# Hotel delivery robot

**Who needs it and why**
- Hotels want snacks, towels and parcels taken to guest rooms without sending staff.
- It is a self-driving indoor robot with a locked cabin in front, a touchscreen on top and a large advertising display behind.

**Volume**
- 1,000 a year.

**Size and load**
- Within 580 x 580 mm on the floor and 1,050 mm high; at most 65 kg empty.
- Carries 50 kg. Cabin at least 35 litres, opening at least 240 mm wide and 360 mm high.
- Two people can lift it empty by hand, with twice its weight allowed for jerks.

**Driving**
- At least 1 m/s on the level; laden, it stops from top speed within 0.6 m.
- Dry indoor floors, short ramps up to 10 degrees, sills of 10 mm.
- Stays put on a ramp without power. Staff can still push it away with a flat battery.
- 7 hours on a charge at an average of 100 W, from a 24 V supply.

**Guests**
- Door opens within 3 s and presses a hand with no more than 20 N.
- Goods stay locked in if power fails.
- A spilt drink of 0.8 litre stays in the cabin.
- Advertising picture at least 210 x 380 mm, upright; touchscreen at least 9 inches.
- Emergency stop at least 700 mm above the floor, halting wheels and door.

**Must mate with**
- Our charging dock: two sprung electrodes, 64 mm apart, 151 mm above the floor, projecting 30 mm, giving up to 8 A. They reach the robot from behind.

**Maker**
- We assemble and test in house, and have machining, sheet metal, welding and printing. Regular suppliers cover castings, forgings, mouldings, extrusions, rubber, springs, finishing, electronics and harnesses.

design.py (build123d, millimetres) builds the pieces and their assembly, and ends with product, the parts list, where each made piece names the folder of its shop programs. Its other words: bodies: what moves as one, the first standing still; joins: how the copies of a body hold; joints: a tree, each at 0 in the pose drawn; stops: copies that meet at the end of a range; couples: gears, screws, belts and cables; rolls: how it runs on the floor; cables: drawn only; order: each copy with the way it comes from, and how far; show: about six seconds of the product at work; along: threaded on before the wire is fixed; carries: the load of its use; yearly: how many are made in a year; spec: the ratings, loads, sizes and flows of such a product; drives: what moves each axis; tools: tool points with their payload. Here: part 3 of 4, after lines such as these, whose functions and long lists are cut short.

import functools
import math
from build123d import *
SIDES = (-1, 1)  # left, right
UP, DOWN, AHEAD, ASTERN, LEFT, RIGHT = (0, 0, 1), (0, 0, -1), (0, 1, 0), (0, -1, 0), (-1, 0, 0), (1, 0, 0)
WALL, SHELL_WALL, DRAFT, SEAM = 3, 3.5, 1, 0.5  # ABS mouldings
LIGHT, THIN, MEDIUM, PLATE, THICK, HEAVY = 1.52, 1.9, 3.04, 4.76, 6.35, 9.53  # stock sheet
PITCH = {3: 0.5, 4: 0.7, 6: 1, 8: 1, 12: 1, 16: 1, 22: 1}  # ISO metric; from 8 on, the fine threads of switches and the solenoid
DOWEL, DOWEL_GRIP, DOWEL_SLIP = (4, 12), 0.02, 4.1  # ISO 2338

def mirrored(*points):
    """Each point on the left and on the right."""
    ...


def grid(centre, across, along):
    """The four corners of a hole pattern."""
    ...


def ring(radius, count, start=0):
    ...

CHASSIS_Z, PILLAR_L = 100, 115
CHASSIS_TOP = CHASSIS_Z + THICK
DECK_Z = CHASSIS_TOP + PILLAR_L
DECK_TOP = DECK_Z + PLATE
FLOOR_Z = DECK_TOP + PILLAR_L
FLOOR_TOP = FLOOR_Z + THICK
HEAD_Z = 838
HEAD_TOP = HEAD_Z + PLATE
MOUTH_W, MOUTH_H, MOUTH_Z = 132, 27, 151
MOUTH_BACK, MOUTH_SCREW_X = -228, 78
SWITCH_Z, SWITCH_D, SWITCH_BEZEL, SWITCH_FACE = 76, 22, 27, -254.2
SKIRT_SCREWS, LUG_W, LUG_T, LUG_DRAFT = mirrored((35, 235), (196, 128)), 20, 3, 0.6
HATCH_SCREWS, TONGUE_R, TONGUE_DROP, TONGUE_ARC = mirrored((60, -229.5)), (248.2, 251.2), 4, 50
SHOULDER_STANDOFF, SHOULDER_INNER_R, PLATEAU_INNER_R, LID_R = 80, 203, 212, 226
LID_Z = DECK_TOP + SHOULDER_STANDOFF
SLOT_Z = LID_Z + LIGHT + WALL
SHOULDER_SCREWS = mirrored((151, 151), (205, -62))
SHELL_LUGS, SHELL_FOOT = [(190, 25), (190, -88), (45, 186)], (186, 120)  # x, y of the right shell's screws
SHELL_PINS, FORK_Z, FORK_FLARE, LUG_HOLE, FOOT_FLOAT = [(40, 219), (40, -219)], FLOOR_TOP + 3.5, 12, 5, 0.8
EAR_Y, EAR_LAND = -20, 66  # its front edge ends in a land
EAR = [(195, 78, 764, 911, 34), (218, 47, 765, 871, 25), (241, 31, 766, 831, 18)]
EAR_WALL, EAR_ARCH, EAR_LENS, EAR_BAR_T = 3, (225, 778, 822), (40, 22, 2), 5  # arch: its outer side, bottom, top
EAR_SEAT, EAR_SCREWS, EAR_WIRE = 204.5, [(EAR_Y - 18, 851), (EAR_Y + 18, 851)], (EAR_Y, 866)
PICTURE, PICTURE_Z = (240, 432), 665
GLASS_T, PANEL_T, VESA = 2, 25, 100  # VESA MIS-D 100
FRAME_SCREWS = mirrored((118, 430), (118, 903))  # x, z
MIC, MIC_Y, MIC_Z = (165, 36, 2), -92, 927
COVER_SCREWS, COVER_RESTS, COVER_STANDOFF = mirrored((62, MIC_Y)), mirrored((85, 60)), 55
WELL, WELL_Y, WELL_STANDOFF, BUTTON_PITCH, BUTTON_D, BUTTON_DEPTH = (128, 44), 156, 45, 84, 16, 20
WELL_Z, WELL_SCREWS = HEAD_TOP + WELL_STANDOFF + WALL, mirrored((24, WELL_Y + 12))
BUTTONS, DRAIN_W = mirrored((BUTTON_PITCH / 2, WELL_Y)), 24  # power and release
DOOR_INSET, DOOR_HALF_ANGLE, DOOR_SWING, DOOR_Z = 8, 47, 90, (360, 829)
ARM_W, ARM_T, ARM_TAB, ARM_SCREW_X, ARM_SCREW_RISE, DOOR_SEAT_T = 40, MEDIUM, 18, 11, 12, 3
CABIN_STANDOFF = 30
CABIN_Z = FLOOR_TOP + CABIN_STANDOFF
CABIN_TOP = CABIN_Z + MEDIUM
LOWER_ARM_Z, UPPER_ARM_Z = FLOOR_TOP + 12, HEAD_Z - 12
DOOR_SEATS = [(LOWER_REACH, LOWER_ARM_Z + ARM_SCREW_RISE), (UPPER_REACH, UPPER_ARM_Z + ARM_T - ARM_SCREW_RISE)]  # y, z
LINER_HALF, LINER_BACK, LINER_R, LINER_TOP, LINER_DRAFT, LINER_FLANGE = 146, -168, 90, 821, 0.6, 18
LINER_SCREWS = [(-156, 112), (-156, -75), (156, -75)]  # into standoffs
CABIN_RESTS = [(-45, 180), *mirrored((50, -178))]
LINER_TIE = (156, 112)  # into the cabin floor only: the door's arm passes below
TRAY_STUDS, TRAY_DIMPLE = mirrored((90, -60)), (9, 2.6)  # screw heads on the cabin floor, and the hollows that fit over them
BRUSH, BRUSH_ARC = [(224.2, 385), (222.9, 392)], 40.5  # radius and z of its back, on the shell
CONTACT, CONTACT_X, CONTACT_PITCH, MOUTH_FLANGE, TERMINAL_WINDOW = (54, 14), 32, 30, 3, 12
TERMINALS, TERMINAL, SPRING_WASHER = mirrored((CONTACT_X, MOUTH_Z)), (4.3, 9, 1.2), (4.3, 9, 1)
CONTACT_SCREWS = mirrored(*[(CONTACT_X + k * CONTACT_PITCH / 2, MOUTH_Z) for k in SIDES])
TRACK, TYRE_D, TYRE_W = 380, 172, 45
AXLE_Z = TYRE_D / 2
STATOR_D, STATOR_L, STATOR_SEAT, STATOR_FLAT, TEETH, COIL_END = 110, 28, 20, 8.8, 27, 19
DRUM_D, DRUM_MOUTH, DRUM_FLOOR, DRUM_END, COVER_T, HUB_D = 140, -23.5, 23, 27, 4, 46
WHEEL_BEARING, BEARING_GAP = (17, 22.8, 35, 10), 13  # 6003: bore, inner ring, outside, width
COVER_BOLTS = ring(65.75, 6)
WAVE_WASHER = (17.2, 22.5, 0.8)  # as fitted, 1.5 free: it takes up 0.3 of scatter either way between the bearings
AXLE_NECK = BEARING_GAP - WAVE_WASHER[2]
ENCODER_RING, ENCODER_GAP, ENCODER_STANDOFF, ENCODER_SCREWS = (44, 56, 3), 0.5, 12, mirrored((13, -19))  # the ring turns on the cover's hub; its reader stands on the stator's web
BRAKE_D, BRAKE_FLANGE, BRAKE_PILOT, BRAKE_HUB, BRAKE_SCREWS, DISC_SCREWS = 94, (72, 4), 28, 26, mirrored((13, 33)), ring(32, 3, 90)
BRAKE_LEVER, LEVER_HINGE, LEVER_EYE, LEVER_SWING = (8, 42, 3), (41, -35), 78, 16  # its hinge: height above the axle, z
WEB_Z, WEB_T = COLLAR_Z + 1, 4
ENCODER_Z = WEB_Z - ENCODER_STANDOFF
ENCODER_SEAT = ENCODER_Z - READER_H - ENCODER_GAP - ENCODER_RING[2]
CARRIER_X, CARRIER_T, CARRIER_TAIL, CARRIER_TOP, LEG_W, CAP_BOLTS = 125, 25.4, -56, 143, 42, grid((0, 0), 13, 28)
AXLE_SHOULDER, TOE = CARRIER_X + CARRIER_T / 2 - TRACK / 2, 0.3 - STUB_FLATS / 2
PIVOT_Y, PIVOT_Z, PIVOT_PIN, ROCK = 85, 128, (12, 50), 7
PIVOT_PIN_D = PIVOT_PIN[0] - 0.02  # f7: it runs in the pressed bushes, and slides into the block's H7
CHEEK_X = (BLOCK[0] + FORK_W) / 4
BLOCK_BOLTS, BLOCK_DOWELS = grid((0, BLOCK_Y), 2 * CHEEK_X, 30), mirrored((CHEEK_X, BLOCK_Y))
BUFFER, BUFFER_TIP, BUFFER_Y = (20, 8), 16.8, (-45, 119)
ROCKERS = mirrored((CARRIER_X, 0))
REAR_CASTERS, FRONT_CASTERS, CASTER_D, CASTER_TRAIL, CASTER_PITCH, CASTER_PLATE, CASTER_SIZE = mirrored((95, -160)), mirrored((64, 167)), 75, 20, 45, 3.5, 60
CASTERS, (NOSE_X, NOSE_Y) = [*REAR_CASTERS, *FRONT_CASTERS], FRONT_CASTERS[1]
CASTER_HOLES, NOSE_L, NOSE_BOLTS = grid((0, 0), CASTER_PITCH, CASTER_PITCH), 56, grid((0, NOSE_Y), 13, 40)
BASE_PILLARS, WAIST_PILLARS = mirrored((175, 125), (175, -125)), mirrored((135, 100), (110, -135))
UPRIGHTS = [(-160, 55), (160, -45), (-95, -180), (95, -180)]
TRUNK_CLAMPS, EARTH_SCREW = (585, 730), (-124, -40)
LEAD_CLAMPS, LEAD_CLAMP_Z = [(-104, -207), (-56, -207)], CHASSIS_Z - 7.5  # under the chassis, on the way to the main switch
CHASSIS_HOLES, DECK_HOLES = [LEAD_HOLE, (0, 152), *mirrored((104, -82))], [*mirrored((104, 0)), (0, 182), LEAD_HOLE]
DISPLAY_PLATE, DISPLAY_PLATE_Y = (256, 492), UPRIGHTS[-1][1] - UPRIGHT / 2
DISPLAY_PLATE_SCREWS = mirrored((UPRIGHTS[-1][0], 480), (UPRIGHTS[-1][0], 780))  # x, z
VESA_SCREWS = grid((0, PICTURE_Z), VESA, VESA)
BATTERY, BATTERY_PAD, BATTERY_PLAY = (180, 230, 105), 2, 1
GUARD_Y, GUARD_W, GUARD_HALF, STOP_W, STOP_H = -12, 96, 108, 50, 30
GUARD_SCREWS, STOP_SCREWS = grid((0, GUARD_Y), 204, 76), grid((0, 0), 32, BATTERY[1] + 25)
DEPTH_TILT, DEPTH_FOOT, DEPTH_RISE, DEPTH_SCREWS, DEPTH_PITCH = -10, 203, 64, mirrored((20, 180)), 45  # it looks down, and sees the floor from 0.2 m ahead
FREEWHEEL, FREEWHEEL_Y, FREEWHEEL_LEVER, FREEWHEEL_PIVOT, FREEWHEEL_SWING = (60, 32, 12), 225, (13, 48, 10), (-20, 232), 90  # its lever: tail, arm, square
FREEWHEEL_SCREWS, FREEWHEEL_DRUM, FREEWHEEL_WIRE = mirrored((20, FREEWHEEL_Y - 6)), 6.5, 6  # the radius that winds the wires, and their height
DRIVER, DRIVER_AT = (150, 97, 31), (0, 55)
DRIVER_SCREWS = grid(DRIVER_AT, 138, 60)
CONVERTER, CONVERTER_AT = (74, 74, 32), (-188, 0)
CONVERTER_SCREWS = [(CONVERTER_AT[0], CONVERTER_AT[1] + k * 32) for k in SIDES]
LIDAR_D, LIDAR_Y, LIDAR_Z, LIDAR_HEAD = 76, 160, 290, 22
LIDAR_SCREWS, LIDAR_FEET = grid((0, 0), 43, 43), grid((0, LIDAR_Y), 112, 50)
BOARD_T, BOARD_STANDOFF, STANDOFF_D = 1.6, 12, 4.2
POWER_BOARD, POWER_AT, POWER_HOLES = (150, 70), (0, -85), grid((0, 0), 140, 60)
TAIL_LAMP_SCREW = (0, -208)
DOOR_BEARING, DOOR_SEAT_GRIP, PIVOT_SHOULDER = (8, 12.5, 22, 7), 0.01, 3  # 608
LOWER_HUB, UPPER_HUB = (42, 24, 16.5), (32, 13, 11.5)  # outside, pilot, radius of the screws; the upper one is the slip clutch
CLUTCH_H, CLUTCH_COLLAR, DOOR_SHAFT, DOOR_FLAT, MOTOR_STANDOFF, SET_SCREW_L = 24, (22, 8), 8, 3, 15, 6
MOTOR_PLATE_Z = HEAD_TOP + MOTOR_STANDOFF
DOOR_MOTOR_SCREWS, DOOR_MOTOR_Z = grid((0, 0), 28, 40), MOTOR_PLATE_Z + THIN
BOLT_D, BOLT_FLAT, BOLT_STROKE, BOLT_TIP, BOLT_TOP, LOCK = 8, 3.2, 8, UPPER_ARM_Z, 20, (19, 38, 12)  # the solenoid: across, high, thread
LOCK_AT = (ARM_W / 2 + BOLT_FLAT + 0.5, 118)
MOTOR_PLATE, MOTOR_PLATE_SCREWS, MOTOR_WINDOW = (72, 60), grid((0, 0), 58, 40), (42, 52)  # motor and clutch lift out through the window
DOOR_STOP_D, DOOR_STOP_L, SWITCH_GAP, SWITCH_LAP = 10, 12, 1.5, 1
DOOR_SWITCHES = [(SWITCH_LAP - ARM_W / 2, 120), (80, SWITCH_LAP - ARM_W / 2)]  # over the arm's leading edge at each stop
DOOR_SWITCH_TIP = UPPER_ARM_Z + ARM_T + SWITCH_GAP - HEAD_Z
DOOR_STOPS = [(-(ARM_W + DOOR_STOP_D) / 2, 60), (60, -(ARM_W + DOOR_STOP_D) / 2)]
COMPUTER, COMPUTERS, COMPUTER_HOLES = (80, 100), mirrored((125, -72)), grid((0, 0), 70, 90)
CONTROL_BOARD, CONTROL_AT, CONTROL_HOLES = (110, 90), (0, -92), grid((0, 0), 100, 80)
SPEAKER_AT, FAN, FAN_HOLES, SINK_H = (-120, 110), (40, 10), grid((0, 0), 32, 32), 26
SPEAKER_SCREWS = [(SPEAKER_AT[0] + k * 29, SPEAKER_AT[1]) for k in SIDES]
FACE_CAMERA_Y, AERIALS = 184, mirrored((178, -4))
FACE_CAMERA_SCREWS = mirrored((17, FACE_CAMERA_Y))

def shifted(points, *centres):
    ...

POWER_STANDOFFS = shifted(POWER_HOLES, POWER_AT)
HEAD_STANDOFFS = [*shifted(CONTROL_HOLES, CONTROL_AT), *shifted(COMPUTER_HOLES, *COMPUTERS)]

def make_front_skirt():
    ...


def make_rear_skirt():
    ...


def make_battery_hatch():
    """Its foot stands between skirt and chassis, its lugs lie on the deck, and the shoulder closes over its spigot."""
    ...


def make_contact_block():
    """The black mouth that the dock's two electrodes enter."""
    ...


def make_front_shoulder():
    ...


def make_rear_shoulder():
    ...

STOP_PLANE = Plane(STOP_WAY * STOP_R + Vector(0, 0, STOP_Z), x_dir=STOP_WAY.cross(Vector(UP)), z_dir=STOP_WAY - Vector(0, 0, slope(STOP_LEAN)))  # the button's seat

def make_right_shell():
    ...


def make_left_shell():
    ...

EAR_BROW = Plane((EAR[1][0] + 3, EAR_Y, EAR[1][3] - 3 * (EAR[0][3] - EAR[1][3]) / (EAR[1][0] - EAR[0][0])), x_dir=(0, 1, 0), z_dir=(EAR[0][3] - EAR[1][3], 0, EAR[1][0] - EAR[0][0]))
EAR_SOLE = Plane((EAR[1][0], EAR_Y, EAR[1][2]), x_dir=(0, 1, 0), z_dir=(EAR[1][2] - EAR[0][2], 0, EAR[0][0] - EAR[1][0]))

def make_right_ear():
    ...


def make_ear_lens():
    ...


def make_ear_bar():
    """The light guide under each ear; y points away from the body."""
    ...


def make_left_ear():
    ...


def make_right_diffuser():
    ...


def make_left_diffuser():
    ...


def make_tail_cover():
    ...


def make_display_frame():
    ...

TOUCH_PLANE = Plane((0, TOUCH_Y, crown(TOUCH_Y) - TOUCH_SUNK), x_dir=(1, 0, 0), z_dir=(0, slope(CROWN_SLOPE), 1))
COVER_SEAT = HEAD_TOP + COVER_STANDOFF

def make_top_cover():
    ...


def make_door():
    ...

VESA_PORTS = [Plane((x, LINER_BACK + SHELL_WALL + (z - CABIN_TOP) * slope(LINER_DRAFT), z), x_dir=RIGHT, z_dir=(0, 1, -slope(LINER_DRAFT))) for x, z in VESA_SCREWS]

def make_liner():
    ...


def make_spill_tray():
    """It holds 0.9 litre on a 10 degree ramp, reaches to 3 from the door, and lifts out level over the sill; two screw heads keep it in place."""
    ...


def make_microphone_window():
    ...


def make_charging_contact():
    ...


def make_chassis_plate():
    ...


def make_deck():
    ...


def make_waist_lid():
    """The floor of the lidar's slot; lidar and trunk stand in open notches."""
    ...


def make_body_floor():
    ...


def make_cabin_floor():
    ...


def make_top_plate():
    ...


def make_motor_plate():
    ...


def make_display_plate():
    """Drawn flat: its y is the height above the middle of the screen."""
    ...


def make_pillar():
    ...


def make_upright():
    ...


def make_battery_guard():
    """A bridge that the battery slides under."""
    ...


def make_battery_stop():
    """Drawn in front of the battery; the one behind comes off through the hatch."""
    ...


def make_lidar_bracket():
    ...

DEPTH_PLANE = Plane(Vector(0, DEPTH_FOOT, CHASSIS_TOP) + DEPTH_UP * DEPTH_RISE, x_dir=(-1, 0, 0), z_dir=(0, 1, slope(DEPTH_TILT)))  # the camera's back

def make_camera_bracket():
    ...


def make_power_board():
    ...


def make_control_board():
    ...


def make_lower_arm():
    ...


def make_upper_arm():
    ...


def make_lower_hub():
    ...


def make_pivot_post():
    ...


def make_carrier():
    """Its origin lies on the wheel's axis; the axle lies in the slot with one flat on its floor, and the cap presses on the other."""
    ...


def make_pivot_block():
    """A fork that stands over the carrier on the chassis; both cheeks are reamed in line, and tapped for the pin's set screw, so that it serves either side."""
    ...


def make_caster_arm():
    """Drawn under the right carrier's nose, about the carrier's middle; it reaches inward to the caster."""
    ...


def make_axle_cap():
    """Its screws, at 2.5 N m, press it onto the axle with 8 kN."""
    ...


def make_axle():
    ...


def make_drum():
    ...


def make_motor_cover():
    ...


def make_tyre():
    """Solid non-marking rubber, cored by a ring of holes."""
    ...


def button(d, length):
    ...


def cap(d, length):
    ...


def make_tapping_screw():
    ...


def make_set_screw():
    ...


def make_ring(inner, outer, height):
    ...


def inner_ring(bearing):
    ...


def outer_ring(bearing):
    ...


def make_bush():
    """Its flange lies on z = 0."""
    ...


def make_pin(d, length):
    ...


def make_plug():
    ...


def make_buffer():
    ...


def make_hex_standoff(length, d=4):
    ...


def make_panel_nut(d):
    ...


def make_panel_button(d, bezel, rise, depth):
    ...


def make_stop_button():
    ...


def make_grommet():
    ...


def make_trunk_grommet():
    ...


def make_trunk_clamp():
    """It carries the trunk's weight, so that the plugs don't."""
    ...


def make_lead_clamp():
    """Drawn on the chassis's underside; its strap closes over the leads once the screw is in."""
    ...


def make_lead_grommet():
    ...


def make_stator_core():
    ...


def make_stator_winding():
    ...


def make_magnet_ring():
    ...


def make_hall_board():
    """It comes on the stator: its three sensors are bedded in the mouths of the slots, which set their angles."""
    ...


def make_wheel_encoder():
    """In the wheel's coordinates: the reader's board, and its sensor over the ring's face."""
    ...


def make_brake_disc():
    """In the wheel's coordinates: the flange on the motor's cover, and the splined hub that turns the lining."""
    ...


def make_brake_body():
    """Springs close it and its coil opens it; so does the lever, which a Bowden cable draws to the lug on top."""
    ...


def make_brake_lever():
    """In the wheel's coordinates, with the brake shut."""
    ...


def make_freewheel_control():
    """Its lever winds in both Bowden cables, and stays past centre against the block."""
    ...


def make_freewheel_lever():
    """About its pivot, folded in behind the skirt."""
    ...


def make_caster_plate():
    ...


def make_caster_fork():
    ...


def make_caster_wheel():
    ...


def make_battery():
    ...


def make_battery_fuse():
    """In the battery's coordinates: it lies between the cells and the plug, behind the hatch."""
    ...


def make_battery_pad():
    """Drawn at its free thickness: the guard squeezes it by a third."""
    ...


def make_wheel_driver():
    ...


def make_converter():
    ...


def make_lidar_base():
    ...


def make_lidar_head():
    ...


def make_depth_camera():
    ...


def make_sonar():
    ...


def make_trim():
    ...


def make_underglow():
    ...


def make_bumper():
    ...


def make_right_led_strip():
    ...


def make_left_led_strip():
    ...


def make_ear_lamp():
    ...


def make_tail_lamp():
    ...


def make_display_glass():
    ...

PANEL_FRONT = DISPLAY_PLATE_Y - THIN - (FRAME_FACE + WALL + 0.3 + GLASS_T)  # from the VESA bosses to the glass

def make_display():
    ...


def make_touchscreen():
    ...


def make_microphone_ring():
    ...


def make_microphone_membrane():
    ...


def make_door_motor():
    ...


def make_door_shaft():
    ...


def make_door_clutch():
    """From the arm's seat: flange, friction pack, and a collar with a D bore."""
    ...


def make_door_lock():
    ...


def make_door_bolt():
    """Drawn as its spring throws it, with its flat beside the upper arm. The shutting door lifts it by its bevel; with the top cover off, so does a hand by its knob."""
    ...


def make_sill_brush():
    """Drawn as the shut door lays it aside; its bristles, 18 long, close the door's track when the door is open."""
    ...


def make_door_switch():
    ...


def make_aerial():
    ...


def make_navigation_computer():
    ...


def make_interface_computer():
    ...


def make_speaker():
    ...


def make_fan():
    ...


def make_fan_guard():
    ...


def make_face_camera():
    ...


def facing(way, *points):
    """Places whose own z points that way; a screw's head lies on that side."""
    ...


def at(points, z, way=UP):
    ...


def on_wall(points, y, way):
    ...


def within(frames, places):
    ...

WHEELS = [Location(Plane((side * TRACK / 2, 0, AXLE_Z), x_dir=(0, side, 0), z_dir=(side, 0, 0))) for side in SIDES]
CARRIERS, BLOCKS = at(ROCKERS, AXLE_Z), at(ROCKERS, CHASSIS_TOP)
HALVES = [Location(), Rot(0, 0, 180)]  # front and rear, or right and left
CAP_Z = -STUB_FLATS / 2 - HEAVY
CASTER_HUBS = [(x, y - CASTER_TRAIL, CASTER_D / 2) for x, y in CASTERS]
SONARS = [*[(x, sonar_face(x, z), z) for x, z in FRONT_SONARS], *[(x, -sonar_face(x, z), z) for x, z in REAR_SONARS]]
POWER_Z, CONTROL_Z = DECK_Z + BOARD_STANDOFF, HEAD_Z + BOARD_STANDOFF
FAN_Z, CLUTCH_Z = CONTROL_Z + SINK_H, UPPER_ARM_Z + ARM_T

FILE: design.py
EAR_LAMP = (EAR[-1][0] - EAR_WALL, EAR_Y, 800)


def both_flanks(plane):
    """A place on the right ear, and its twin on the left."""
    flip = lambda v: (-v.X, v.Y, v.Z)
    return [Location(Plane(flip(plane.origin), x_dir=-plane.x_dir, z_dir=flip(plane.z_dir))), Location(plane)]


if __name__ == "__main__":
    assembly = Compound(children=[
        Pos(0, 0, CHASSIS_Z) * make_chassis_plate(),  # Chassis plate-1
        *[place * make_caster_plate() for place in at(CASTERS, CHASSIS_Z)],  # Caster plate
        *[place * make_caster_fork() for place in at(CASTERS, CHASSIS_Z)],  # Caster fork
        *[place * make_caster_wheel() for place in facing(RIGHT, *CASTER_HUBS)],  # Caster wheel
        *[place * button(6, 10) for place in at(shifted(CASTER_HOLES, *CASTERS), CHASSIS_Z - CASTER_PLATE, DOWN)],  # Caster screw
        *[place * make_pillar() for place in [*at(BASE_PILLARS, CHASSIS_TOP), *at(WAIST_PILLARS, DECK_TOP)]],  # Pillar
        *[place * button(6, 16) for place in at(BASE_PILLARS, CHASSIS_Z, DOWN)],  # Chassis screw
        *[place * make_buffer() for place in within(BLOCKS, at([(0, y) for y in BUFFER_Y], 0, DOWN))],  # Rocker buffer
        *[place * make_pivot_block() for place in BLOCKS],  # Pivot block
        *[place * make_pin(*DOWEL) for place in within(BLOCKS, at(BLOCK_DOWELS, -5))],  # Block dowel
        *[place * button(6, 16) for place in within(BLOCKS, at(BLOCK_BOLTS, -THICK, DOWN))],  # Block screw
        *[place * make_pin(PIVOT_PIN_D, PIVOT_PIN[1]) for place in facing(RIGHT, *[(x - PIVOT_PIN[1] / 2, PIVOT_Y, PIVOT_Z) for x, _ in ROCKERS])],  # Pivot pin
        *[place * make_set_screw() for place in on_wall(mirrored((CARRIER_X - CHEEK_X, PIVOT_Z)), PIVOT_Y + PIVOT_PIN_D / 2 + SET_SCREW_L, AHEAD)],  # Pin screw
        *[place * make_carrier() for place in CARRIERS],  # Carrier
        *[facing((side, 0, 0), (x + side * CARRIER_T / 2, PIVOT_Y, PIVOT_Z))[0] * make_bush() for x, _ in ROCKERS for side in SIDES],  # Pivot bush
        *[Pos(x, NOSE_Y, CHASSIS_Z) * Rot(0, 0, 180 * (x < 0)) * make_caster_arm() for x, _ in ROCKERS],  # Caster arm
        *[place * button(6, 16) for place in at(shifted(NOSE_BOLTS, *ROCKERS), CHASSIS_Z, DOWN)],  # Caster arm screw
        *[place * make_axle_cap() for place in within(CARRIERS, [Pos(0, 0, CAP_Z)])],  # Axle cap
        *[place * cap(6, 20) for place in within(CARRIERS, at(CAP_BOLTS, CAP_Z, DOWN))],  # Cap screw
        *[place * make_axle() for place in WHEELS],  # Axle
        *[place * make_lead_grommet() for place in WHEELS],  # Lead grommet
        *[place * make_stator_core() for place in WHEELS],  # Stator core
        *[place * make_stator_winding() for place in WHEELS],  # Stator winding
        *[place * make_hall_board() for place in within(WHEELS, [Rot(0, 0, -90 / TEETH)])],  # Hall board
        *[place * make_hex_standoff(ENCODER_STANDOFF, 3) for place in within(WHEELS, at(ENCODER_SCREWS, WEB_Z, DOWN))],  # Encoder standoff
        *[place * make_wheel_encoder() for place in WHEELS],  # Wheel encoder
        *[place * button(3, 6) for place in within(WHEELS, at(ENCODER_SCREWS, ENCODER_Z - BOARD_T, DOWN))],  # Encoder screw
        *[place * make_drum() for place in WHEELS],  # Drum
        *[place * make_magnet_ring() for place in WHEELS],  # Magnet rotor
        *[place * make_tyre() for place in WHEELS],  # Tyre
        *[place * make_motor_cover() for place in WHEELS],  # Motor cover
        *[place * make_ring(*ENCODER_RING) for place in within(WHEELS, [Pos(0, 0, ENCODER_SEAT)])],  # Encoder ring
        *[place * make_brake_body() for place in WHEELS],  # Brake body
        *[place * make_brake_disc() for place in WHEELS],  # Brake disc
        *[place * make_brake_lever() for place in WHEELS],  # Brake lever
        *[place * button(6, 35) for place in within(WHEELS, at(BRAKE_SCREWS, AXLE_SHOULDER - CARRIER_T, DOWN))],  # Brake screw
        *[place * button(4, 8) for place in within(WHEELS, at(DISC_SCREWS, DRUM_MOUTH))],  # Disc screw
        *[place * make_ring(*WAVE_WASHER) for place in within(WHEELS, [Pos(0, 0, AXLE_NECK)])],  # Wave washer
        *[place * inner_ring(WHEEL_BEARING) for place in within(WHEELS, [Pos(0, 0, BEARING_GAP)])],  # Drum bearing inner
        *[place * outer_ring(WHEEL_BEARING) for place in within(WHEELS, [Pos(0, 0, BEARING_GAP)])],  # Drum bearing outer
        *[place * inner_ring(WHEEL_BEARING) for place in within(WHEELS, [Pos(0, 0, -BEARING_GAP - WHEEL_BEARING[3])])],  # Cover bearing inner
        *[place * outer_ring(WHEEL_BEARING) for place in within(WHEELS, [Pos(0, 0, -BEARING_GAP - WHEEL_BEARING[3])])],  # Cover bearing outer
        *[place * button(4, 12) for place in within(WHEELS, at(COVER_BOLTS, DRUM_MOUTH - COVER_T, DOWN))],  # Motor screw
        *[place * make_grommet() for place in [*at(CHASSIS_HOLES, CHASSIS_TOP), *at(DECK_HOLES, DECK_TOP)]],  # Grommet
        Pos(0, 0, CHASSIS_TOP) * make_battery(),  # Battery-1
        Pos(0, 0, CHASSIS_TOP) * make_battery_fuse(),  # Battery fuse-1
        *[place * make_lead_clamp() for place in at(LEAD_CLAMPS, CHASSIS_Z)],  # Lead clamp
        *[place * button(4, 8) for place in at(LEAD_CLAMPS, CHASSIS_Z - 2, DOWN)],  # Lead clamp screw
        Pos(0, 0, CHASSIS_TOP) * make_freewheel_control(),  # Freewheel control-1

        Pos(*FREEWHEEL_PIVOT, CHASSIS_TOP) * make_freewheel_lever(),  # Freewheel lever-1
        *[place * button(4, 12) for place in at(FREEWHEEL_SCREWS, CHASSIS_Z, DOWN)],  # Freewheel screw
        Pos(0, GUARD_Y, CHASSIS_TOP + BATTERY[2] + BATTERY_PAD) * make_battery_pad(),  # Battery pad-1
        Pos(0, GUARD_Y, CHASSIS_TOP) * make_battery_guard(),  # Battery guard-1
        *[place * Pos(0, 0, CHASSIS_TOP) * make_battery_stop() for place in HALVES],  # Battery stop
        *[place * button(4, 6) for place in at([*GUARD_SCREWS, *STOP_SCREWS], CHASSIS_TOP + THIN)],  # Guard screw
        Pos(0, 0, CHASSIS_TOP) * make_camera_bracket(),  # Camera bracket-1
        Location(DEPTH_PLANE) * make_depth_camera(),  # Depth camera-1
        *[place * button(3, 6) for place in within([Location(DEPTH_PLANE)], at(mirrored((DEPTH_PITCH / 2, 0)), -THIN, DOWN))],  # Depth camera screw
        *[place * button(4, 6) for place in at(DEPTH_SCREWS, CHASSIS_TOP + THIN)],  # Camera bracket screw

        Pos(0, 0, DECK_Z) * make_deck(),  # Deck-1
        *[place * button(6, 16) for place in at(BASE_PILLARS, DECK_TOP)],  # Deck screw
        *[place * button(6, 16) for place in at(WAIST_PILLARS, DECK_Z, DOWN)],  # Waist screw
        Pos(*DRIVER_AT, DECK_TOP) * make_wheel_driver(),  # Wheel driver-1
        Pos(*CONVERTER_AT, DECK_TOP) * make_converter(),  # Converter-1
        *[place * button(4, 8) for place in at([*DRIVER_SCREWS, *CONVERTER_SCREWS], DECK_TOP + 3)],  # Unit screw
        Pos(*EARTH_SCREW, DECK_TOP) * make_ring(*TERMINAL),  # Earth terminal-1
        Pos(*EARTH_SCREW, DECK_TOP + TERMINAL[2]) * button(4, 6),  # Earth screw-1
        *[place * make_ring(3, STANDOFF_D, BOARD_STANDOFF) for place in at(POWER_STANDOFFS, DECK_Z)],  # Deck standoff
        Pos(*POWER_AT, POWER_Z) * make_power_board(),  # Power board-1
        *[place * button(3, 6) for place in at(POWER_STANDOFFS, POWER_Z + BOARD_T)],  # Power board screw
        Pos(0, LIDAR_Y, DECK_TOP) * make_lidar_bracket(),  # Lidar bracket-1
        Pos(0, LIDAR_Y, LIDAR_Z) * make_lidar_base(),  # Lidar base-1
        Pos(0, LIDAR_Y, LIDAR_Z + LIDAR_HEAD) * make_lidar_head(),  # Lidar head-1
        *[place * button(3, 6) for place in at(shifted(LIDAR_SCREWS, (0, LIDAR_Y)), LIDAR_Z - THIN, DOWN)],  # Lidar screw
        *[place * button(4, 6) for place in at(LIDAR_FEET, DECK_TOP + THIN)],  # Lidar bracket screw

        Location() * make_front_skirt(),  # Front skirt-1
        Location() * make_rear_skirt(),  # Rear skirt-1
        *[place * button(4, 8) for place in at([*SKIRT_SCREWS, *[(x, -y) for x, y in SKIRT_SCREWS]], CHASSIS_Z - LUG_T, DOWN)],  # Skirt screw
        Location() * make_battery_hatch(),  # Battery hatch-1
        *[place * button(4, 8) for place in at(HATCH_SCREWS, DECK_TOP + LUG_T)],  # Hatch screw
        *[place * make_trim() for place in HALVES],  # Trim
        *[place * make_underglow() for place in HALVES],  # Underglow strip
        Location() * make_bumper(),  # Bumper-1
        *[place * make_sonar() for place in [*facing(AHEAD, *SONARS[:-1]), *facing(ASTERN, SONARS[-1])]],  # Ultrasonic sensor
        Location() * make_contact_block(),  # Contact block-1
        *[place * make_charging_contact() for place in on_wall(TERMINALS, MOUTH_BACK, ASTERN)],  # Charging contact
        *[place * make_ring(*TERMINAL) for place in on_wall(TERMINALS, MOUTH_BACK, AHEAD)],  # Contact terminal
        *[place * make_ring(*SPRING_WASHER) for place in on_wall(TERMINALS, MOUTH_BACK + TERMINAL[2], AHEAD)],  # Terminal washer
        *[place * button(4, 6) for place in on_wall(TERMINALS, MOUTH_BACK + TERMINAL[2] + SPRING_WASHER[2], AHEAD)],  # Terminal screw
        *[place * button(3, 6) for place in on_wall(CONTACT_SCREWS, MOUTH_BACK + MOUTH_FLANGE, AHEAD)],  # Contact screw
        *[place * make_tapping_screw() for place in on_wall(mirrored((MOUTH_SCREW_X, MOUTH_Z)), MOUTH_BACK + MOUTH_FLANGE, AHEAD)],  # Contact block screw
        facing(ASTERN, (0, SWITCH_FACE, SWITCH_Z))[0] * make_panel_button(SWITCH_D, SWITCH_BEZEL, 1.2, 30),  # Main switch-1
        facing(AHEAD, (0, SWITCH_FACE + 3.5, SWITCH_Z))[0] * make_panel_nut(SWITCH_D),  # Main switch nut-1
        *[place * make_hex_standoff(SHOULDER_STANDOFF) for place in at(SHOULDER_SCREWS, DECK_TOP)],  # Shoulder standoff
        Pos(0, 0, LID_Z) * make_waist_lid(),  # Waist lid-1
        Location() * make_front_shoulder(),  # Front shoulder-1
        Location() * make_rear_shoulder(),  # Rear shoulder-1
        *[place * button(4, 10) for place in at(SHOULDER_SCREWS, SLOT_Z)],  # Shoulder screw

        Pos(0, 0, FLOOR_Z) * make_body_floor(),  # Body floor-1
        Pos(0, 0, FLOOR_TOP) * make_trunk_grommet(),  # Trunk grommet-1
        *[place * make_pin(*DOWEL) for place in at(mirrored(*SHELL_PINS), FLOOR_Z)],  # Shell pin
        *[place * button(6, 16) for place in at(WAIST_PILLARS, FLOOR_TOP)],  # Floor screw
        *[place * make_upright() for place in at(UPRIGHTS, FLOOR_TOP)],  # Upright
        *[place * button(6, 16) for place in at(UPRIGHTS, FLOOR_Z, DOWN)],  # Upright screw
        Pos(*TAIL_LAMP_SCREW, FLOOR_TOP) * make_tail_lamp(),  # Tail lamp-1
        Pos(*TAIL_LAMP_SCREW, FLOOR_TOP + 2) * button(3, 8),  # Tail lamp screw-1
        Location(Plane((0, DISPLAY_PLATE_Y, PICTURE_Z), x_dir=RIGHT, z_dir=ASTERN)) * make_display_plate(),  # Display plate-1
        *[place * button(4, 10) for place in on_wall(DISPLAY_PLATE_SCREWS, DISPLAY_PLATE_Y - THIN, ASTERN)],  # Display plate screw
        *[Pos(0, 0, z) * make_trunk_clamp() for z in TRUNK_CLAMPS],  # Trunk clamp
        facing(ASTERN, (0, DISPLAY_PLATE_Y - THIN, PICTURE_Z))[0] * make_display(),  # Display-1
        facing(ASTERN, (0, DISPLAY_PLATE_Y - THIN - PANEL_FRONT, PICTURE_Z))[0] * make_display_glass(),  # Display glass-1
        *[place * button(4, 8) for place in on_wall(VESA_SCREWS, DISPLAY_PLATE_Y, AHEAD)],  # Display screw
        Location() * make_display_frame(),  # Display frame-1
        *[place * make_tapping_screw() for place in on_wall(FRAME_SCREWS, DISPLAY_PLATE_Y, AHEAD)],  # Frame screw

        Pos(0, 0, FLOOR_TOP) * make_pivot_post(),  # Pivot post-1
        facing(DOWN, (0, 0, FLOOR_Z))[0] * button(4, 12),  # Pivot screw-1
        Pos(0, 0, FLOOR_TOP + PIVOT_SHOULDER) * inner_ring(DOOR_BEARING),  # Door bearing inner-1
        Pos(0, 0, FLOOR_TOP + PIVOT_SHOULDER) * outer_ring(DOOR_BEARING),  # Door bearing outer-1
        Pos(0, 0, LOWER_ARM_Z) * make_lower_hub(),  # Lower hub-1
        Pos(0, 0, LOWER_ARM_Z) * make_lower_arm(),  # Lower arm-1
        *[place * button(4, 10) for place in at(ring(LOWER_HUB[2], 3, 90), LOWER_ARM_Z + ARM_T)],  # Lower hub screw
        Pos(0, 0, CLUTCH_Z) * make_door_clutch(),  # Door clutch-1
        Pos(0, 0, UPPER_ARM_Z) * make_upper_arm(),  # Upper arm-1
        *[place * button(4, 10) for place in at(ring(UPPER_HUB[2], 3, 90), UPPER_ARM_Z, DOWN)],  # Upper hub screw
        facing(ASTERN, (0, -DOOR_FLAT - SET_SCREW_L, CLUTCH_Z + CLUTCH_H - CLUTCH_COLLAR[1] / 2))[0] * make_set_screw(),  # Set screw-1
        Location() * make_door(),  # Door-1
        *[place * button(3, 6) for y, z in DOOR_SEATS for place in on_wall(mirrored((ARM_SCREW_X, z)), y + DOOR_SEAT_T, AHEAD)],  # Door screw
        *[place * make_hex_standoff(CABIN_STANDOFF) for place in at([*LINER_SCREWS, *CABIN_RESTS], FLOOR_TOP)],  # Cabin standoff
        Pos(0, 0, CABIN_Z) * make_cabin_floor(),  # Cabin floor-1
        *[place * button(4, 6) for place in at(TRAY_STUDS, CABIN_TOP)],  # Tray screw
        Location() * make_spill_tray(),  # Spill tray-1
        Location() * make_liner(),  # Liner-1
        *[place * button(4, 12) for place in at(LINER_SCREWS, CABIN_TOP + WALL)],  # Liner screw
        Pos(*LINER_TIE, CABIN_TOP + WALL) * button(3, 6),  # Liner tie screw-1
        *[place * make_plug() for place in [*map(Location, VESA_PORTS), *at(ring(UPPER_HUB[2], 3, 90), LINER_TOP - SHELL_WALL, DOWN)]],  # Liner plug

        Pos(0, 0, HEAD_Z) * make_top_plate(),  # Top plate-1
        *[place * button(6, 16) for place in at(UPRIGHTS, HEAD_TOP)],  # Top plate screw
        *[place * make_hex_standoff(MOTOR_STANDOFF) for place in at(MOTOR_PLATE_SCREWS, HEAD_TOP)],  # Motor standoff
        Pos(0, 0, MOTOR_PLATE_Z) * make_motor_plate(),  # Motor plate-1
        *[place * button(4, 6) for place in at(MOTOR_PLATE_SCREWS, DOOR_MOTOR_Z)],  # Motor plate screw
        Pos(0, 0, DOOR_MOTOR_Z) * make_door_motor(),  # Door motor-1
        Pos(0, 0, DOOR_MOTOR_Z) * make_door_shaft(),  # Door motor shaft-1
        *[place * button(4, 8) for place in at(DOOR_MOTOR_SCREWS, MOTOR_PLATE_Z, DOWN)],  # Door motor screw
        *[place * make_ring(4.2, DOOR_STOP_D, DOOR_STOP_L) for place in at(DOOR_STOPS, HEAD_Z, DOWN)],  # Door stop
        *[place * button(4, 16) for place in at(DOOR_STOPS, HEAD_Z - DOOR_STOP_L, DOWN)],  # Door stop screw
        *[place * make_door_switch() for place in at(DOOR_SWITCHES, HEAD_Z)],  # Door switch
        Pos(*LOCK_AT, HEAD_TOP) * make_door_lock(),  # Door lock-1
        Pos(*LOCK_AT, HEAD_TOP) * make_door_bolt(),  # Door bolt-1
        *[place * make_ring(3, STANDOFF_D, BOARD_STANDOFF) for place in at(HEAD_STANDOFFS, HEAD_Z)],  # Head standoff
        Pos(*CONTROL_AT, CONTROL_Z) * make_control_board(),  # Control board-1
        Pos(*COMPUTERS[0], CONTROL_Z) * make_navigation_computer(),  # Navigation computer-1
        Pos(*COMPUTERS[1], CONTROL_Z) * make_interface_computer(),  # Interface computer-1
        *[place * button(3, 6) for place in at(HEAD_STANDOFFS, CONTROL_Z + BOARD_T)],  # Head board screw
        Pos(*SPEAKER_AT, HEAD_TOP) * make_speaker(),  # Speaker-1
        Pos(0, FACE_CAMERA_Y, HEAD_TOP) * make_face_camera(),  # Face camera-1
        *[place * button(3, 6) for place in at([*SPEAKER_SCREWS, *FACE_CAMERA_SCREWS], HEAD_TOP + 2)],  # Head unit screw
        Pos(*COMPUTERS[0], FAN_Z) * make_fan(),  # Fan-1
        Pos(*COMPUTERS[0], FAN_Z + FAN[1]) * make_fan_guard(),  # Fan guard-1
        *[place * button(3, 16) for place in at(shifted(FAN_HOLES, COMPUTERS[0]), FAN_Z + FAN[1] + 2)],  # Fan screw
        *[place * make_aerial() for place in at(AERIALS, HEAD_TOP)],  # Aerial

        Location() * make_left_shell(),  # Left shell-1
        Location() * make_right_shell(),  # Right shell-1
        *[place * button(4, 8) for place in at(mirrored(*SHELL_LUGS), HEAD_TOP + LUG_T)],  # Shell screw
        *[facing((side, 0, 0), (side * (SHELL_FOOT[0] + WALL), SHELL_FOOT[1], FLOOR_Z + THICK / 2))[0] * button(3, 8) for side in SIDES],  # Shell foot screw
        *[Rot(0, 0, -side * (BRUSH_ARC / 2 + 0.2)) * make_sill_brush() for side in SIDES],  # Sill brush
        Location() * make_left_ear(),  # Left ear-1
        Location() * make_right_ear(),  # Right ear-1
        *[facing((-side, 0, 0), (side * (EAR_SEAT - WALL), y, z))[0] * make_tapping_screw() for side in SIDES for y, z in EAR_SCREWS],  # Ear screw
        *[place * make_ear_lens() for place in both_flanks(EAR_BROW)],  # Ear lens
        *[place * make_ear_bar() for place in both_flanks(EAR_SOLE)],  # Ear light bar
        *[place * make_ear_lamp() for place in both_flanks(Plane(EAR_LAMP, x_dir=AHEAD, z_dir=LEFT))],  # Ear lamp
        Location() * make_left_led_strip(),  # Left LED strip-1
        Location() * make_right_led_strip(),  # Right LED strip-1
        Location() * make_left_diffuser(),  # Left diffuser-1
        Location() * make_right_diffuser(),  # Right diffuser-1
        Location() * make_tail_cover(),  # Tail lamp cover-1

        *[place * make_hex_standoff(COVER_STANDOFF) for place in at([*COVER_SCREWS, *COVER_RESTS], HEAD_TOP)],  # Cover standoff
        *[place * make_hex_standoff(WELL_STANDOFF) for place in at(WELL_SCREWS, HEAD_TOP)],  # Well standoff
        Location() * make_top_cover(),  # Top cover-1
        *[place * button(4, 10) for place in [*at(COVER_SCREWS, COVER_SEAT + WALL), *at(WELL_SCREWS, WELL_Z)]],  # Top cover screw
        Location(TOUCH_PLANE) * make_touchscreen(),  # Touchscreen-1
        Pos(0, MIC_Y, MIC_Z) * make_microphone_window(),  # Microphone window-1
        *[place * make_plug() for place in at(COVER_SCREWS, MIC_Z + MIC[2])],  # Window plug
        Pos(0, MIC_Y, MIC_Z) * make_microphone_membrane(),  # Microphone membrane-1
        Pos(0, MIC_Y, MIC_Z - WALL) * make_microphone_ring(),  # Microphone ring-1
        Location(STOP_PLANE) * make_stop_button(),  # Stop button-1
        Pos(*BUTTONS[0], WELL_Z) * make_panel_button(BUTTON_D, 19, 2, BUTTON_DEPTH),  # Power button-1
        Pos(*BUTTONS[1], WELL_Z) * make_panel_button(BUTTON_D, 19, 2, BUTTON_DEPTH),  # Release button-1
        *[place * make_panel_nut(BUTTON_D) for place in [*at(BUTTONS, WELL_Z - WALL, DOWN), Location(STOP_PLANE) * at([(0, 0)], -SHELL_WALL, DOWN)[0]]],  # Button nut
    ])


# ---------------------------------------------------------------- the product

WHITE, GREY, BLACK, BLUE = "#f1f0ea plastic", "#a5a39c plastic", "black plastic", "#3f9bff plastic"
ALUMINIUM, STEEL = "aluminium 6061-T6", "mild steel S235"
MADE = {
    "Front skirt": ("ABS", WHITE), "Rear skirt": ("ABS", WHITE), "Front shoulder": ("ABS", WHITE), "Rear shoulder": ("ABS", WHITE),
    "Left shell": ("ABS", WHITE), "Right shell": ("ABS", WHITE),
    "Left ear": ("ABS", WHITE), "Right ear": ("ABS", WHITE), "Display frame": ("ABS", WHITE), "Door": ("ABS", WHITE), "Liner": ("ABS", "light grey plastic"),
    "Top cover": ("PC-ABS", GREY), "Contact block": ("PC-ABS V0", BLACK), "Left diffuser": ("PC", BLUE), "Right diffuser": ("PC", BLUE),
    "Tail lamp cover": ("PC", "#d3202a plastic"), "Ear lens": ("acrylic", BLUE), "Ear light bar": ("acrylic", BLUE), "Microphone window": ("acrylic", BLACK),
    "Charging contact": ("brass C260", "nickel"), "Chassis plate": (STEEL, "black paint"), "Deck": (ALUMINIUM, "aluminium"), "Body floor": (ALUMINIUM, "black anodised aluminium"),
    "Cabin floor": ("stainless steel 304", "stainless steel"), "Top plate": (ALUMINIUM, "aluminium"), "Display plate": (STEEL, "zinc steel"),
    "Waist lid": (ALUMINIUM, "black anodised aluminium"), "Motor plate": (STEEL, "zinc steel"),
    "Battery guard": (STEEL, "zinc steel"), "Lidar bracket": (STEEL, "zinc steel"), "Camera bracket": (STEEL, "zinc steel"),
    "Lower arm": (STEEL, "zinc steel"), "Upper arm": (STEEL, "zinc steel"), "Axle cap": (STEEL, "zinc steel"),
    "Pillar": ("free-cutting steel 11SMnPb30", "zinc steel"), "Pivot block": (ALUMINIUM, "aluminium"), "Upright": (ALUMINIUM, "aluminium"),
    "Lower hub": (ALUMINIUM, "aluminium"), "Battery stop": (STEEL, "zinc steel"), "Pivot post": ("stainless steel 303", "stainless steel"),
    "Carrier": (ALUMINIUM, "aluminium"), "Caster arm": (STEEL, "zinc steel"), "Axle": ("steel C45", "blackened steel"),
    "Drum": ("aluminium A356", "aluminium"), "Motor cover": ("aluminium A356", "aluminium"), "Tyre": ("rubber NR", "dark grey rubber"),
    "Power board": ("FR4", "green"), "Control board": ("FR4", "green"), "Battery hatch": ("ABS", WHITE), "Spill tray": ("PP", "light grey plastic"),
}
# Machine screws are locked: medium thread lock where they clamp metal and on the set screws, a nylon patch where they clamp a moulding
# or a board, since the liquid cracks ABS and PC. They are listed by their plain sizes
STANDARD = {
    "ISO7380 M6x10": ["Caster screw"], "ISO7380 M6x16": ["Chassis screw", "Deck screw", "Waist screw", "Floor screw", "Upright screw", "Top plate screw", "Block screw", "Caster arm screw"],
    "ISO4762 M6x20": ["Cap screw"], "ISO7380 M6x35": ["Brake screw"], "ISO2338 4x12": ["Block dowel", "Shell pin"],
    "ISO7380 M4x6": ["Guard screw", "Camera bracket screw", "Lidar bracket screw", "Motor plate screw", "Earth screw", "Terminal screw", "Tray screw"],
    "ISO7380 M4x8": ["Unit screw", "Skirt screw", "Display screw", "Shell screw", "Door motor screw", "Hatch screw", "Disc screw", "Lead clamp screw"],
    "ISO7380 M4x10": ["Shoulder screw", "Display plate screw", "Lower hub screw", "Upper hub screw", "Top cover screw"],
    "ISO7380 M4x12": ["Motor screw", "Pivot screw", "Liner screw", "Freewheel screw"], "ISO7380 M4x16": ["Door stop screw"],
    "ISO7380 M3x6": ["Depth camera screw", "Power board screw", "Lidar screw", "Contact screw", "Head board screw", "Head unit screw", "Door screw", "Liner tie screw", "Encoder screw"],
    "ISO7380 M3x8": ["Tail lamp screw", "Shell foot screw"], "ISO7380 M3x16": ["Fan screw"], "ISO4026 M4x6": ["Set screw", "Pin screw"],
    "TAPPING 3.5x13": ["Contact block screw", "Frame screw", "Ear screw"], "STANDOFF M3x12": ["Deck standoff", "Head standoff"], "FOOT 20x8": ["Rocker buffer"],
    "BEARING 6003": ["Drum bearing inner", "Drum bearing outer", "Cover bearing inner", "Cover bearing outer"], "BEARING 608": ["Door bearing inner", "Door bearing outer"],
}


def thread(male, d, z0, z1, points=((0, 0),)):
    return [{"male": male, "d": d, "pitch": PITCH[d], "from": [x, y, z0], "to": [x, y, z1]} for x, y in points]


def unit(name, material, finish, grams, threads=None):
    return {"bought": name, "material": material, "finish": finish, "grams": grams, **({"threads": threads} if threads else {})}


def hex_standoff(length, d=4):
    return unit(f"hex standoff M{d} x {length}, male-female", "brass", "brass", round({3: 0.2, 4: 0.33}[d] * length), [*thread(True, d, 0, -4.5), *thread(False, d, length, length - 2.5 * d)])


HUB_MOTOR = "frameless outer-rotor motor 110 x 28, 24 V 200 W, 7 N m rated, 18 N m peak, 27 slots, 30 poles, with three Hall sensors in its slots"
WHEEL_ENCODER = "magnetic ring encoder 44 x 56, 4096 counts, 5 V, reads across 0.3 to 1.3"
BRAKE = "spring-applied brake 94 x 25, 12 N m, 24 V 14 W, with a release lever for a Bowden cable"
FREEWHEEL_CONTROL = "over-centre lever for two Bowden cables, 10 mm pull, with a switch 24 V 1 A"
BATTERY_PACK = "LiFePO4 battery pack 24 V 32 Ah, 8 cells, with BMS protection, thermistor, a charge gauge on CAN and a 30 A blade fuse in a sealed holder"
DOOR_LOCK = "tubular solenoid latch 19 x 38, sprung shut, conical pole, drawn back 8 mm by 24 V 14 W at 50% duty, M12 x 1 nose with its lock nut"
CASTER = "swivel castor 75 mm, polyurethane tread, plate 60 x 60, 50 kg"
LIDAR = "2D lidar scanner, time of flight, 30 m, 10 Hz, 12 V 2.5 W, with brushless motor and encoder"
DOOR_MOTOR = "DC motor 24 V 12 W with worm gear 100:1, 1.5 N m, self-locking, with Hall encoder"
DISPLAY = "open-frame LCD monitor 19.5 inch, 12 V 18 W, with bonded toughened glass"
BOUGHT = {
    "Stator core": unit(HUB_MOTOR, "steel", "steel", 1000, thread(False, 3, WEB_Z, WEB_Z + WEB_T, ENCODER_SCREWS)), "Hall board": unit(HUB_MOTOR, "FR4", "green", 4),
    "Stator winding": unit(HUB_MOTOR, "copper", "copper", 400), "Magnet rotor": unit(HUB_MOTOR, "steel", "nickel", 480),
    "Wheel encoder": unit(WHEEL_ENCODER, "FR4", "green", 2), "Encoder ring": unit(WHEEL_ENCODER, "ferrite", BLACK, 12), "Encoder standoff": hex_standoff(ENCODER_STANDOFF, 3),
    "Caster plate": unit(CASTER, "steel", "zinc steel", 130), "Caster fork": unit(CASTER, "steel", "zinc steel", 175), "Caster wheel": unit(CASTER, "polyurethane", "dark grey plastic", 120),
    "Brake body": unit(BRAKE, "steel", "zinc steel", 880, thread(False, 6, AXLE_SHOULDER, AXLE_SHOULDER + 12, BRAKE_SCREWS)), "Brake lever": unit(BRAKE, "steel", "zinc steel", 8),
    "Freewheel control": unit(FREEWHEEL_CONTROL, "zinc", "zinc steel", 110, thread(False, 4, 0, 8, FREEWHEEL_SCREWS)), "Freewheel lever": unit(FREEWHEEL_CONTROL, "zinc", "red paint", 38),
    "Brake disc": unit(BRAKE, "steel", "blackened steel", 140, thread(False, 4, DRUM_MOUTH - COVER_T, DRUM_MOUTH - COVER_T - BRAKE_FLANGE[1], DISC_SCREWS)),
    "Wave washer": {**unit("wave spring washer 17.2 x 22.5, 1.5 free, 80 N at 0.8", "spring steel", "blackened steel", 0.4), "flexible": True},
    "Pivot bush": unit("flanged bush 12 x 14 x 11, sintered bronze", "bronze", "bronze", 4), "Pivot pin": unit("hardened and ground pin 12 f7 x 50", "steel", "steel", 44),
    "Grommet": unit("open grommet for a 24 mm hole", "rubber", "black rubber", 2), "Trunk grommet": unit("oblong grommet 68 x 20", "rubber", "black rubber", 5),
    "Battery": unit(BATTERY_PACK, "PVC", "blue plastic", 5900), "Battery fuse": unit(BATTERY_PACK, "PA6", BLACK, 10),
    "Battery pad": unit("self-adhesive foam tape 90 x 3, cut to 160, with a slip film", "foam", "black foam", 6),
    "Depth camera": unit("time-of-flight depth camera, USB 5 V 3 W", "aluminium", BLACK, 75, thread(False, 3, 0, 5, mirrored((DEPTH_PITCH / 2, 0)))),
    "Wheel driver": unit("two-channel servo driver 24 V, 15 A rated, 30 A peak a channel, CAN in and out, isolated enable input", "aluminium", "black paint", 430),
    "Converter": unit("DC-DC converter 24 V to 12 V 10 A", "aluminium", "aluminium", 280),
    "Lidar base": unit(LIDAR, "ABS", BLACK, 120, thread(False, 3, 0, 6, LIDAR_SCREWS)), "Lidar head": unit(LIDAR, "PC", BLACK, 70),
    "Trim": unit("self-adhesive EPDM trim strip 11 x 2", "rubber EPDM", "#16223a rubber", 22),
    "Underglow strip": unit("flexible LED strip, blue, potted, self-adhesive, 24 V 3 W", "polyurethane", BLUE, 25),
    "Bumper": unit("pressure-sensitive bumper edge 24 x 10, self-adhesive, 24 V", "rubber EPDM", "dark grey rubber", 110),
    "Ultrasonic sensor": unit("ultrasonic sensor 40 kHz, RS485, 5 V 0.1 W, in a 16 mm rubber sleeve", "rubber", BLACK, 12),
    "Main switch": unit("latching main switch, 22 mm, 24 V DC 30 A", "PA6", WHITE, 35, thread(True, SWITCH_D, 0, -14)),
    "Main switch nut": unit("panel nut M22 x 1", "brass", "nickel", 4, thread(False, SWITCH_D, 0, 3)),
    "Shoulder standoff": hex_standoff(SHOULDER_STANDOFF), "Cabin standoff": hex_standoff(CABIN_STANDOFF), "Cover standoff": hex_standoff(COVER_STANDOFF),
    "Well standoff": hex_standoff(WELL_STANDOFF), "Motor standoff": hex_standoff(MOTOR_STANDOFF), "Earth terminal": unit("ring terminal M4, toothed", "copper", "nickel", 0.5),
    "Contact terminal": unit("ring terminal M4, toothed", "copper", "nickel", 0.5), "Terminal washer": unit("conical spring washer DIN 6796 M4", "spring steel", "zinc steel", 0.4),
    "Door clutch": unit("friction torque limiter 32 x 24, slips at 2.5 N m, D bore 8", "steel", "blackened steel", 95,
                        [*thread(False, 4, 0, 9, ring(UPPER_HUB[2], 3, 90)), {**thread(False, 4, 0, 0)[0], "from": [0, -CLUTCH_COLLAR[0] / 2, CLUTCH_H - CLUTCH_COLLAR[1] / 2], "to": [0, -DOOR_FLAT, CLUTCH_H - CLUTCH_COLLAR[1] / 2]}]),
    "Door lock": unit(DOOR_LOCK, "steel", "zinc steel", 60, thread(True, LOCK[2], 0, -PLATE)), "Door bolt": unit(DOOR_LOCK, "steel", "steel", 16),
    "Sill brush": unit("self-adhesive brush seal, 7 wide, pile 18", "PA6", BLACK, 4), "Microphone membrane": unit("water-repellent acoustic mesh 28, polyester, self-adhesive", "PET", BLACK, 0.2),
    "Liner plug": unit("ribbed blanking plug for a 9 mm hole", "PE", "light grey plastic", 0.3), "Window plug": unit("ribbed blanking plug for a 9 mm hole", "PE", BLACK, 0.3),
    "Trunk clamp": unit("self-adhesive flat cable clamp, 64 wide", "PA6", BLACK, 7), "Lead clamp": unit("screw-down cable clamp for M4, 18 wide", "PA6", BLACK, 2),
    "Tail lamp": unit("LED lamp module, red, 24 V 0.5 W", "PC", WHITE, 6),
    "Display": unit(DISPLAY, "steel", "zinc steel", 2300, thread(False, 4, 0, 9, grid((0, 0), VESA, VESA))), "Display glass": unit(DISPLAY, "glass", "#12202b paint", 560),
    "Door motor": unit(DOOR_MOTOR, "zinc", "zinc steel", 350, thread(False, 4, 0, 9, DOOR_MOTOR_SCREWS)), "Door motor shaft": unit(DOOR_MOTOR, "steel", "steel", 17),
    "Door stop": unit("buffer sleeve 10 x 12 for M4, polyurethane on a steel tube", "polyurethane", "black rubber", 3),
    "Door switch": unit("inductive proximity switch M8 x 1, PNP, 4 mm range, 24 V, with its lock nut", "brass", "nickel", 15, thread(True, 8, DOOR_SWITCH_TIP, PLATE)),
    "Navigation computer": unit("navigation computer module with heat sink, inertial sensor and Wi-Fi, 12 V 15 W", "FR4", BLACK, 190, thread(False, 3, SINK_H, SINK_H - 6, FAN_HOLES)),
    "Interface computer": unit("interface computer board with heat sink, audio amplifier and 4G, 12 V 8 W", "FR4", "green", 120),
    "Speaker": unit("speaker 46 mm, 4 ohm 5 W", "ABS", BLACK, 70), "Fan": unit("fan 40 x 10, 24 V 1.2 W", "PBT", BLACK, 16),
    "Fan guard": unit("finger guard 40 x 40", "PA6", BLACK, 2), "Lead grommet": unit("oblong grommet 14 x 8", "rubber", "black rubber", 1),
    "Face camera": unit("USB camera module 1080p, 5 V 1 W", "ABS", BLACK, 20), "Aerial": unit("stub antenna with M4 stud", "TPE", BLACK, 8, thread(True, 4, 0, -4.5)),
    "Ear lamp": unit("LED lamp module, blue, self-adhesive, 24 V 0.5 W", "PC", WHITE, 3),
    "Left LED strip": unit("flexible LED strip 10 mm, blue, self-adhesive, 24 V 2 W", "polyurethane", WHITE, 6), "Right LED strip": unit("flexible LED strip 10 mm, blue, self-adhesive, 24 V 2 W", "polyurethane", WHITE, 6),
    "Touchscreen": unit("touchscreen display 10.1 inch, 12 V 4 W", "glass", "#39465c paint", 420),
    "Microphone ring": unit("six-channel microphone array, USB 5 V 0.5 W", "FR4", "green", 10),
    "Stop button": unit("emergency stop button, 16 mm, latching, two NC contacts, 24 V 3 A", "PA6", "red plastic", 22, thread(True, BUTTON_D, 0, -14)),
    "Power button": unit("push button, 16 mm, IP65, 24 V 2 A", "stainless steel", "stainless steel", 14, thread(True, BUTTON_D, 0, -14)),
    "Release button": unit("push button, 16 mm, IP65, 24 V 2 A", "stainless steel", "stainless steel", 14, thread(True, BUTTON_D, 0, -14)),
    "Button nut": unit("panel nut M16 x 1", "brass", "nickel", 3, thread(False, BUTTON_D, 0, 3)),
}


def each(name, count, first=1):
    return [f"{name}-{k}" for k in range(first, first + count)]


def own(side, **counts):
    """The copies that belong to the left (1) or right (2) wheel; a piece's name is written with underscores."""
    return [copy for name, count in counts.items() for copy in each(name.replace("_", " "), count, (side - 1) * count + 1)]


HANDS = {1: "left", 2: "right"}
BODIES = {"frame": ["Chassis plate-1"], "lidar head": ["Lidar head-1"], "door bolt": ["Door bolt-1"], "freewheel lever": ["Freewheel lever-1"],
          "door": ["Door-1", "Lower arm-1", "Upper arm-1", "Lower hub-1", "Door clutch-1", "Door bearing outer-1", "Door motor shaft-1", "Set screw-1",
                   *each("Lower hub screw", 3), *each("Upper hub screw", 3), *each("Door screw", 4)]}

JOINTS = [{"name": "door", "type": "hinge", "on": "frame", "moves": "door", "at": [0, 0, FLOOR_TOP + PIVOT_SHOULDER], "axis": DOWN, "range": [0, DOOR_SWING], "after": {"door bolt": BOLT_STROKE}},
          {"name": "door bolt", "type": "slide", "on": "frame", "moves": "door bolt", "at": [*LOCK_AT, HEAD_TOP], "axis": UP, "range": [0, BOLT_STROKE]},
          {"name": "lidar", "type": "hinge", "on": "frame", "moves": "lidar head", "at": [0, LIDAR_Y, LIDAR_Z + LIDAR_HEAD], "axis": UP},
          {"name": "freewheel", "type": "hinge", "on": "frame", "moves": "freewheel lever", "at": [*FREEWHEEL_PIVOT, CHASSIS_TOP + FREEWHEEL[2]], "axis": UP, "range": [0, FREEWHEEL_SWING],
           "holds_by": ["Freewheel control-1", "Freewheel lever-1"]}]
STOPS = [{"joint": "door", "at": 0, "between": ["Upper arm-1", "Door stop-1"]}, {"joint": "door", "at": DOOR_SWING, "between": ["Upper arm-1", "Door stop-2"]},
         *[{"joint": "freewheel", "at": end, "between": ["Freewheel lever-1", "Freewheel control-1"]} for end in (0, FREEWHEEL_SWING)]]
COUPLES = [{"follows": f"{hand} brake lever", "drive": "freewheel", "ratio": LEVER_SWING / FREEWHEEL_SWING, "cable": True} for hand in HANDS.values()]
DRIVES = [{"joint": "door", "by": ["Door motor-1", "Door motor shaft-1"], "rated": 1.5, "peak": 2.5, "speed": 45},  # the clutch slips at the peak, 13 N at the door's edge
          {"joint": "door bolt", "by": ["Door lock-1", "Door bolt-1"], "rated": 1.5, "peak": 4, "speed": 80},
          {"joint": "lidar", "by": ["Lidar base-1", "Lidar head-1"], "rated": 0.005, "peak": 0.01, "speed": 3600}]
JOINS = [["Battery pad-1", "Battery guard-1", "glue"], ["Bumper-1", "Front skirt-1", "glue"], ["Ultrasonic sensor-5", "Battery hatch-1", "press"],
         ["Battery fuse-1", "Battery-1", "press"],  # it is pushed into its socket
         ["Trunk grommet-1", "Body floor-1", "press"], *[[copy, "Body floor-1", "press"] for copy in each("Shell pin", 4)],
         ["Spill tray-1", "Cabin floor-1", "rests"], ["Microphone membrane-1", "Microphone window-1", "glue"],
         ["Door bearing outer-1", "Lower hub-1", "press"],
         ["Tail lamp cover-1", "Right shell-1", "glue"],  # it only laps the left shell, so that the shells come apart
         *[[copy, "Top cover-1", "glue"] for copy in ("Touchscreen-1", "Microphone window-1", "Microphone ring-1")],  # by double-sided foam tape
         *[[copy, "Liner-1", "press"] for copy in each("Liner plug", 7)], *[[copy, "Microphone window-1", "press"] for copy in each("Window plug", 2)],
         *[[copy, "Display plate-1", "glue"] for copy in each("Trunk clamp", 2)],
         *[[copy, "Front skirt-1", "press"] for copy in each("Ultrasonic sensor", 4)], *[[copy, "Chassis plate-1", "glue"] for copy in each("Rocker buffer", 4)],
         *[[copy, "Chassis plate-1", "press"] for copy in each("Grommet", 4)], *[[copy, "Deck-1", "press"] for copy in [*each("Grommet", 4, 5), *each("Deck standoff", 4)]],
         *[[copy, "Top plate-1", "press"] for copy in each("Head standoff", 12)],
         *[[f"{strip}-{k}", skirt, "glue"] for strip in ("Trim", "Underglow strip") for k, skirt in ((1, "Front skirt-1"), (2, "Rear skirt-1"))]]
for k, hand in HANDS.items():
    x, Hand = SIDES[k - 1] * TRACK / 2, hand.title()
    BODIES[f"{hand} carrier"] = [*own(k, Carrier=1, Pivot_bush=2, Axle_cap=1, Cap_screw=4, Axle=1, Lead_grommet=1, Stator_core=1, Stator_winding=1, Hall_board=1, Wave_washer=1,
                                      Encoder_standoff=2, Wheel_encoder=1, Encoder_screw=2, Drum_bearing_inner=1, Cover_bearing_inner=1, Brake_body=1, Brake_screw=2, Caster_arm=1, Caster_arm_screw=4), *own(k + 2, Caster_plate=1, Caster_screw=4)]
    BODIES[f"{hand} wheel"] = own(k, Drum=1, Magnet_rotor=1, Tyre=1, Motor_cover=1, Encoder_ring=1, Drum_bearing_outer=1, Cover_bearing_outer=1, Motor_screw=6, Brake_disc=1, Disc_screw=3)
    BODIES[f"{hand} brake lever"] = [f"Brake lever-{k}"]
    JOINTS += [{"name": f"{hand} suspension", "type": "hinge", "on": "frame", "moves": f"{hand} carrier", "at": [ROCKERS[k - 1][0], PIVOT_Y, PIVOT_Z], "axis": RIGHT, "range": [-ROCK, ROCK]},
               {"name": f"{hand} wheel", "type": "hinge", "on": f"{hand} carrier", "moves": f"{hand} wheel", "at": [x, 0, AXLE_Z], "axis": LEFT},
               {"name": f"{hand} brake lever", "type": "hinge", "on": f"{hand} carrier", "moves": f"{hand} brake lever", "at": [x + SIDES[k - 1] * LEVER_HINGE[1], 0, AXLE_Z + LEVER_HINGE[0]],
                "axis": [0, -SIDES[k - 1], 0], "range": [0, LEVER_SWING]}]
    STOPS += [{"joint": f"{hand} suspension", "at": end, "between": [f"Carrier-{k}", copy]} for end, copy in zip((ROCK, -ROCK), own(k, Rocker_buffer=2))]
    DRIVES.append({"joint": f"{hand} wheel", "by": [f"Stator core-{k}", f"Magnet rotor-{k}"], "rated": 7, "peak": 18, "speed": 800, "brake": True})
    JOINS += [[f"{a}-{k}", f"{b}-{k}", how] for a, b, how in (
        ("Lead grommet", "Axle", "press"), ("Stator core", "Axle", "press"), ("Magnet rotor", "Drum", "glue"), ("Tyre", "Drum", "glue"), ("Encoder ring", "Motor cover", "glue"),
        ("Drum bearing outer", "Drum", "press"), ("Cover bearing outer", "Motor cover", "press"))]
    JOINS += [*[[copy, f"Carrier-{k}", "press"] for copy in own(k, Pivot_bush=2)], *[[copy, f"Pivot block-{k}", "press"] for copy in own(k, Block_dowel=2)],
              [f"Sill brush-{k}", f"{Hand} shell-1", "glue"],
              *[[copy, f"{Hand} ear-1", "glue"] for copy in own(k, Ear_lens=1, Ear_light_bar=1, Ear_lamp=1)],
              [f"{Hand} LED strip-1", f"{Hand} shell-1", "glue"], [f"{Hand} diffuser-1", f"{Hand} shell-1", "glue"]]
for k, (centre, hub) in enumerate(zip(CASTERS, CASTER_HUBS), 1):
    BODIES[f"caster fork {k}"], BODIES[f"caster wheel {k}"] = [f"Caster fork-{k}"], [f"Caster wheel-{k}"]
    JOINTS += [{"name": f"caster swivel {k}", "type": "hinge", "on": f"{HANDS[k - 2]} carrier" if centre in FRONT_CASTERS else "frame", "moves": f"caster fork {k}", "at": [*centre, CHASSIS_Z - 10], "axis": UP},
               {"name": f"caster wheel {k}", "type": "hinge", "on": f"caster fork {k}", "moves": f"caster wheel {k}", "at": hub, "axis": LEFT}]


# Order of assembly

def put(way, travel, *copies):
    return {"put": list(copies), "from": list(way), "travel": travel}


def group(name, first, *steps):
    return {"group": name, "steps": [{"put": [first]}, *steps]}


def caster_steps(k):
    return [put(DOWN, 30, *own(k, Caster_plate=1, Caster_fork=1, Caster_wheel=1)), put(DOWN, 110, *own(k, Caster_screw=4))]
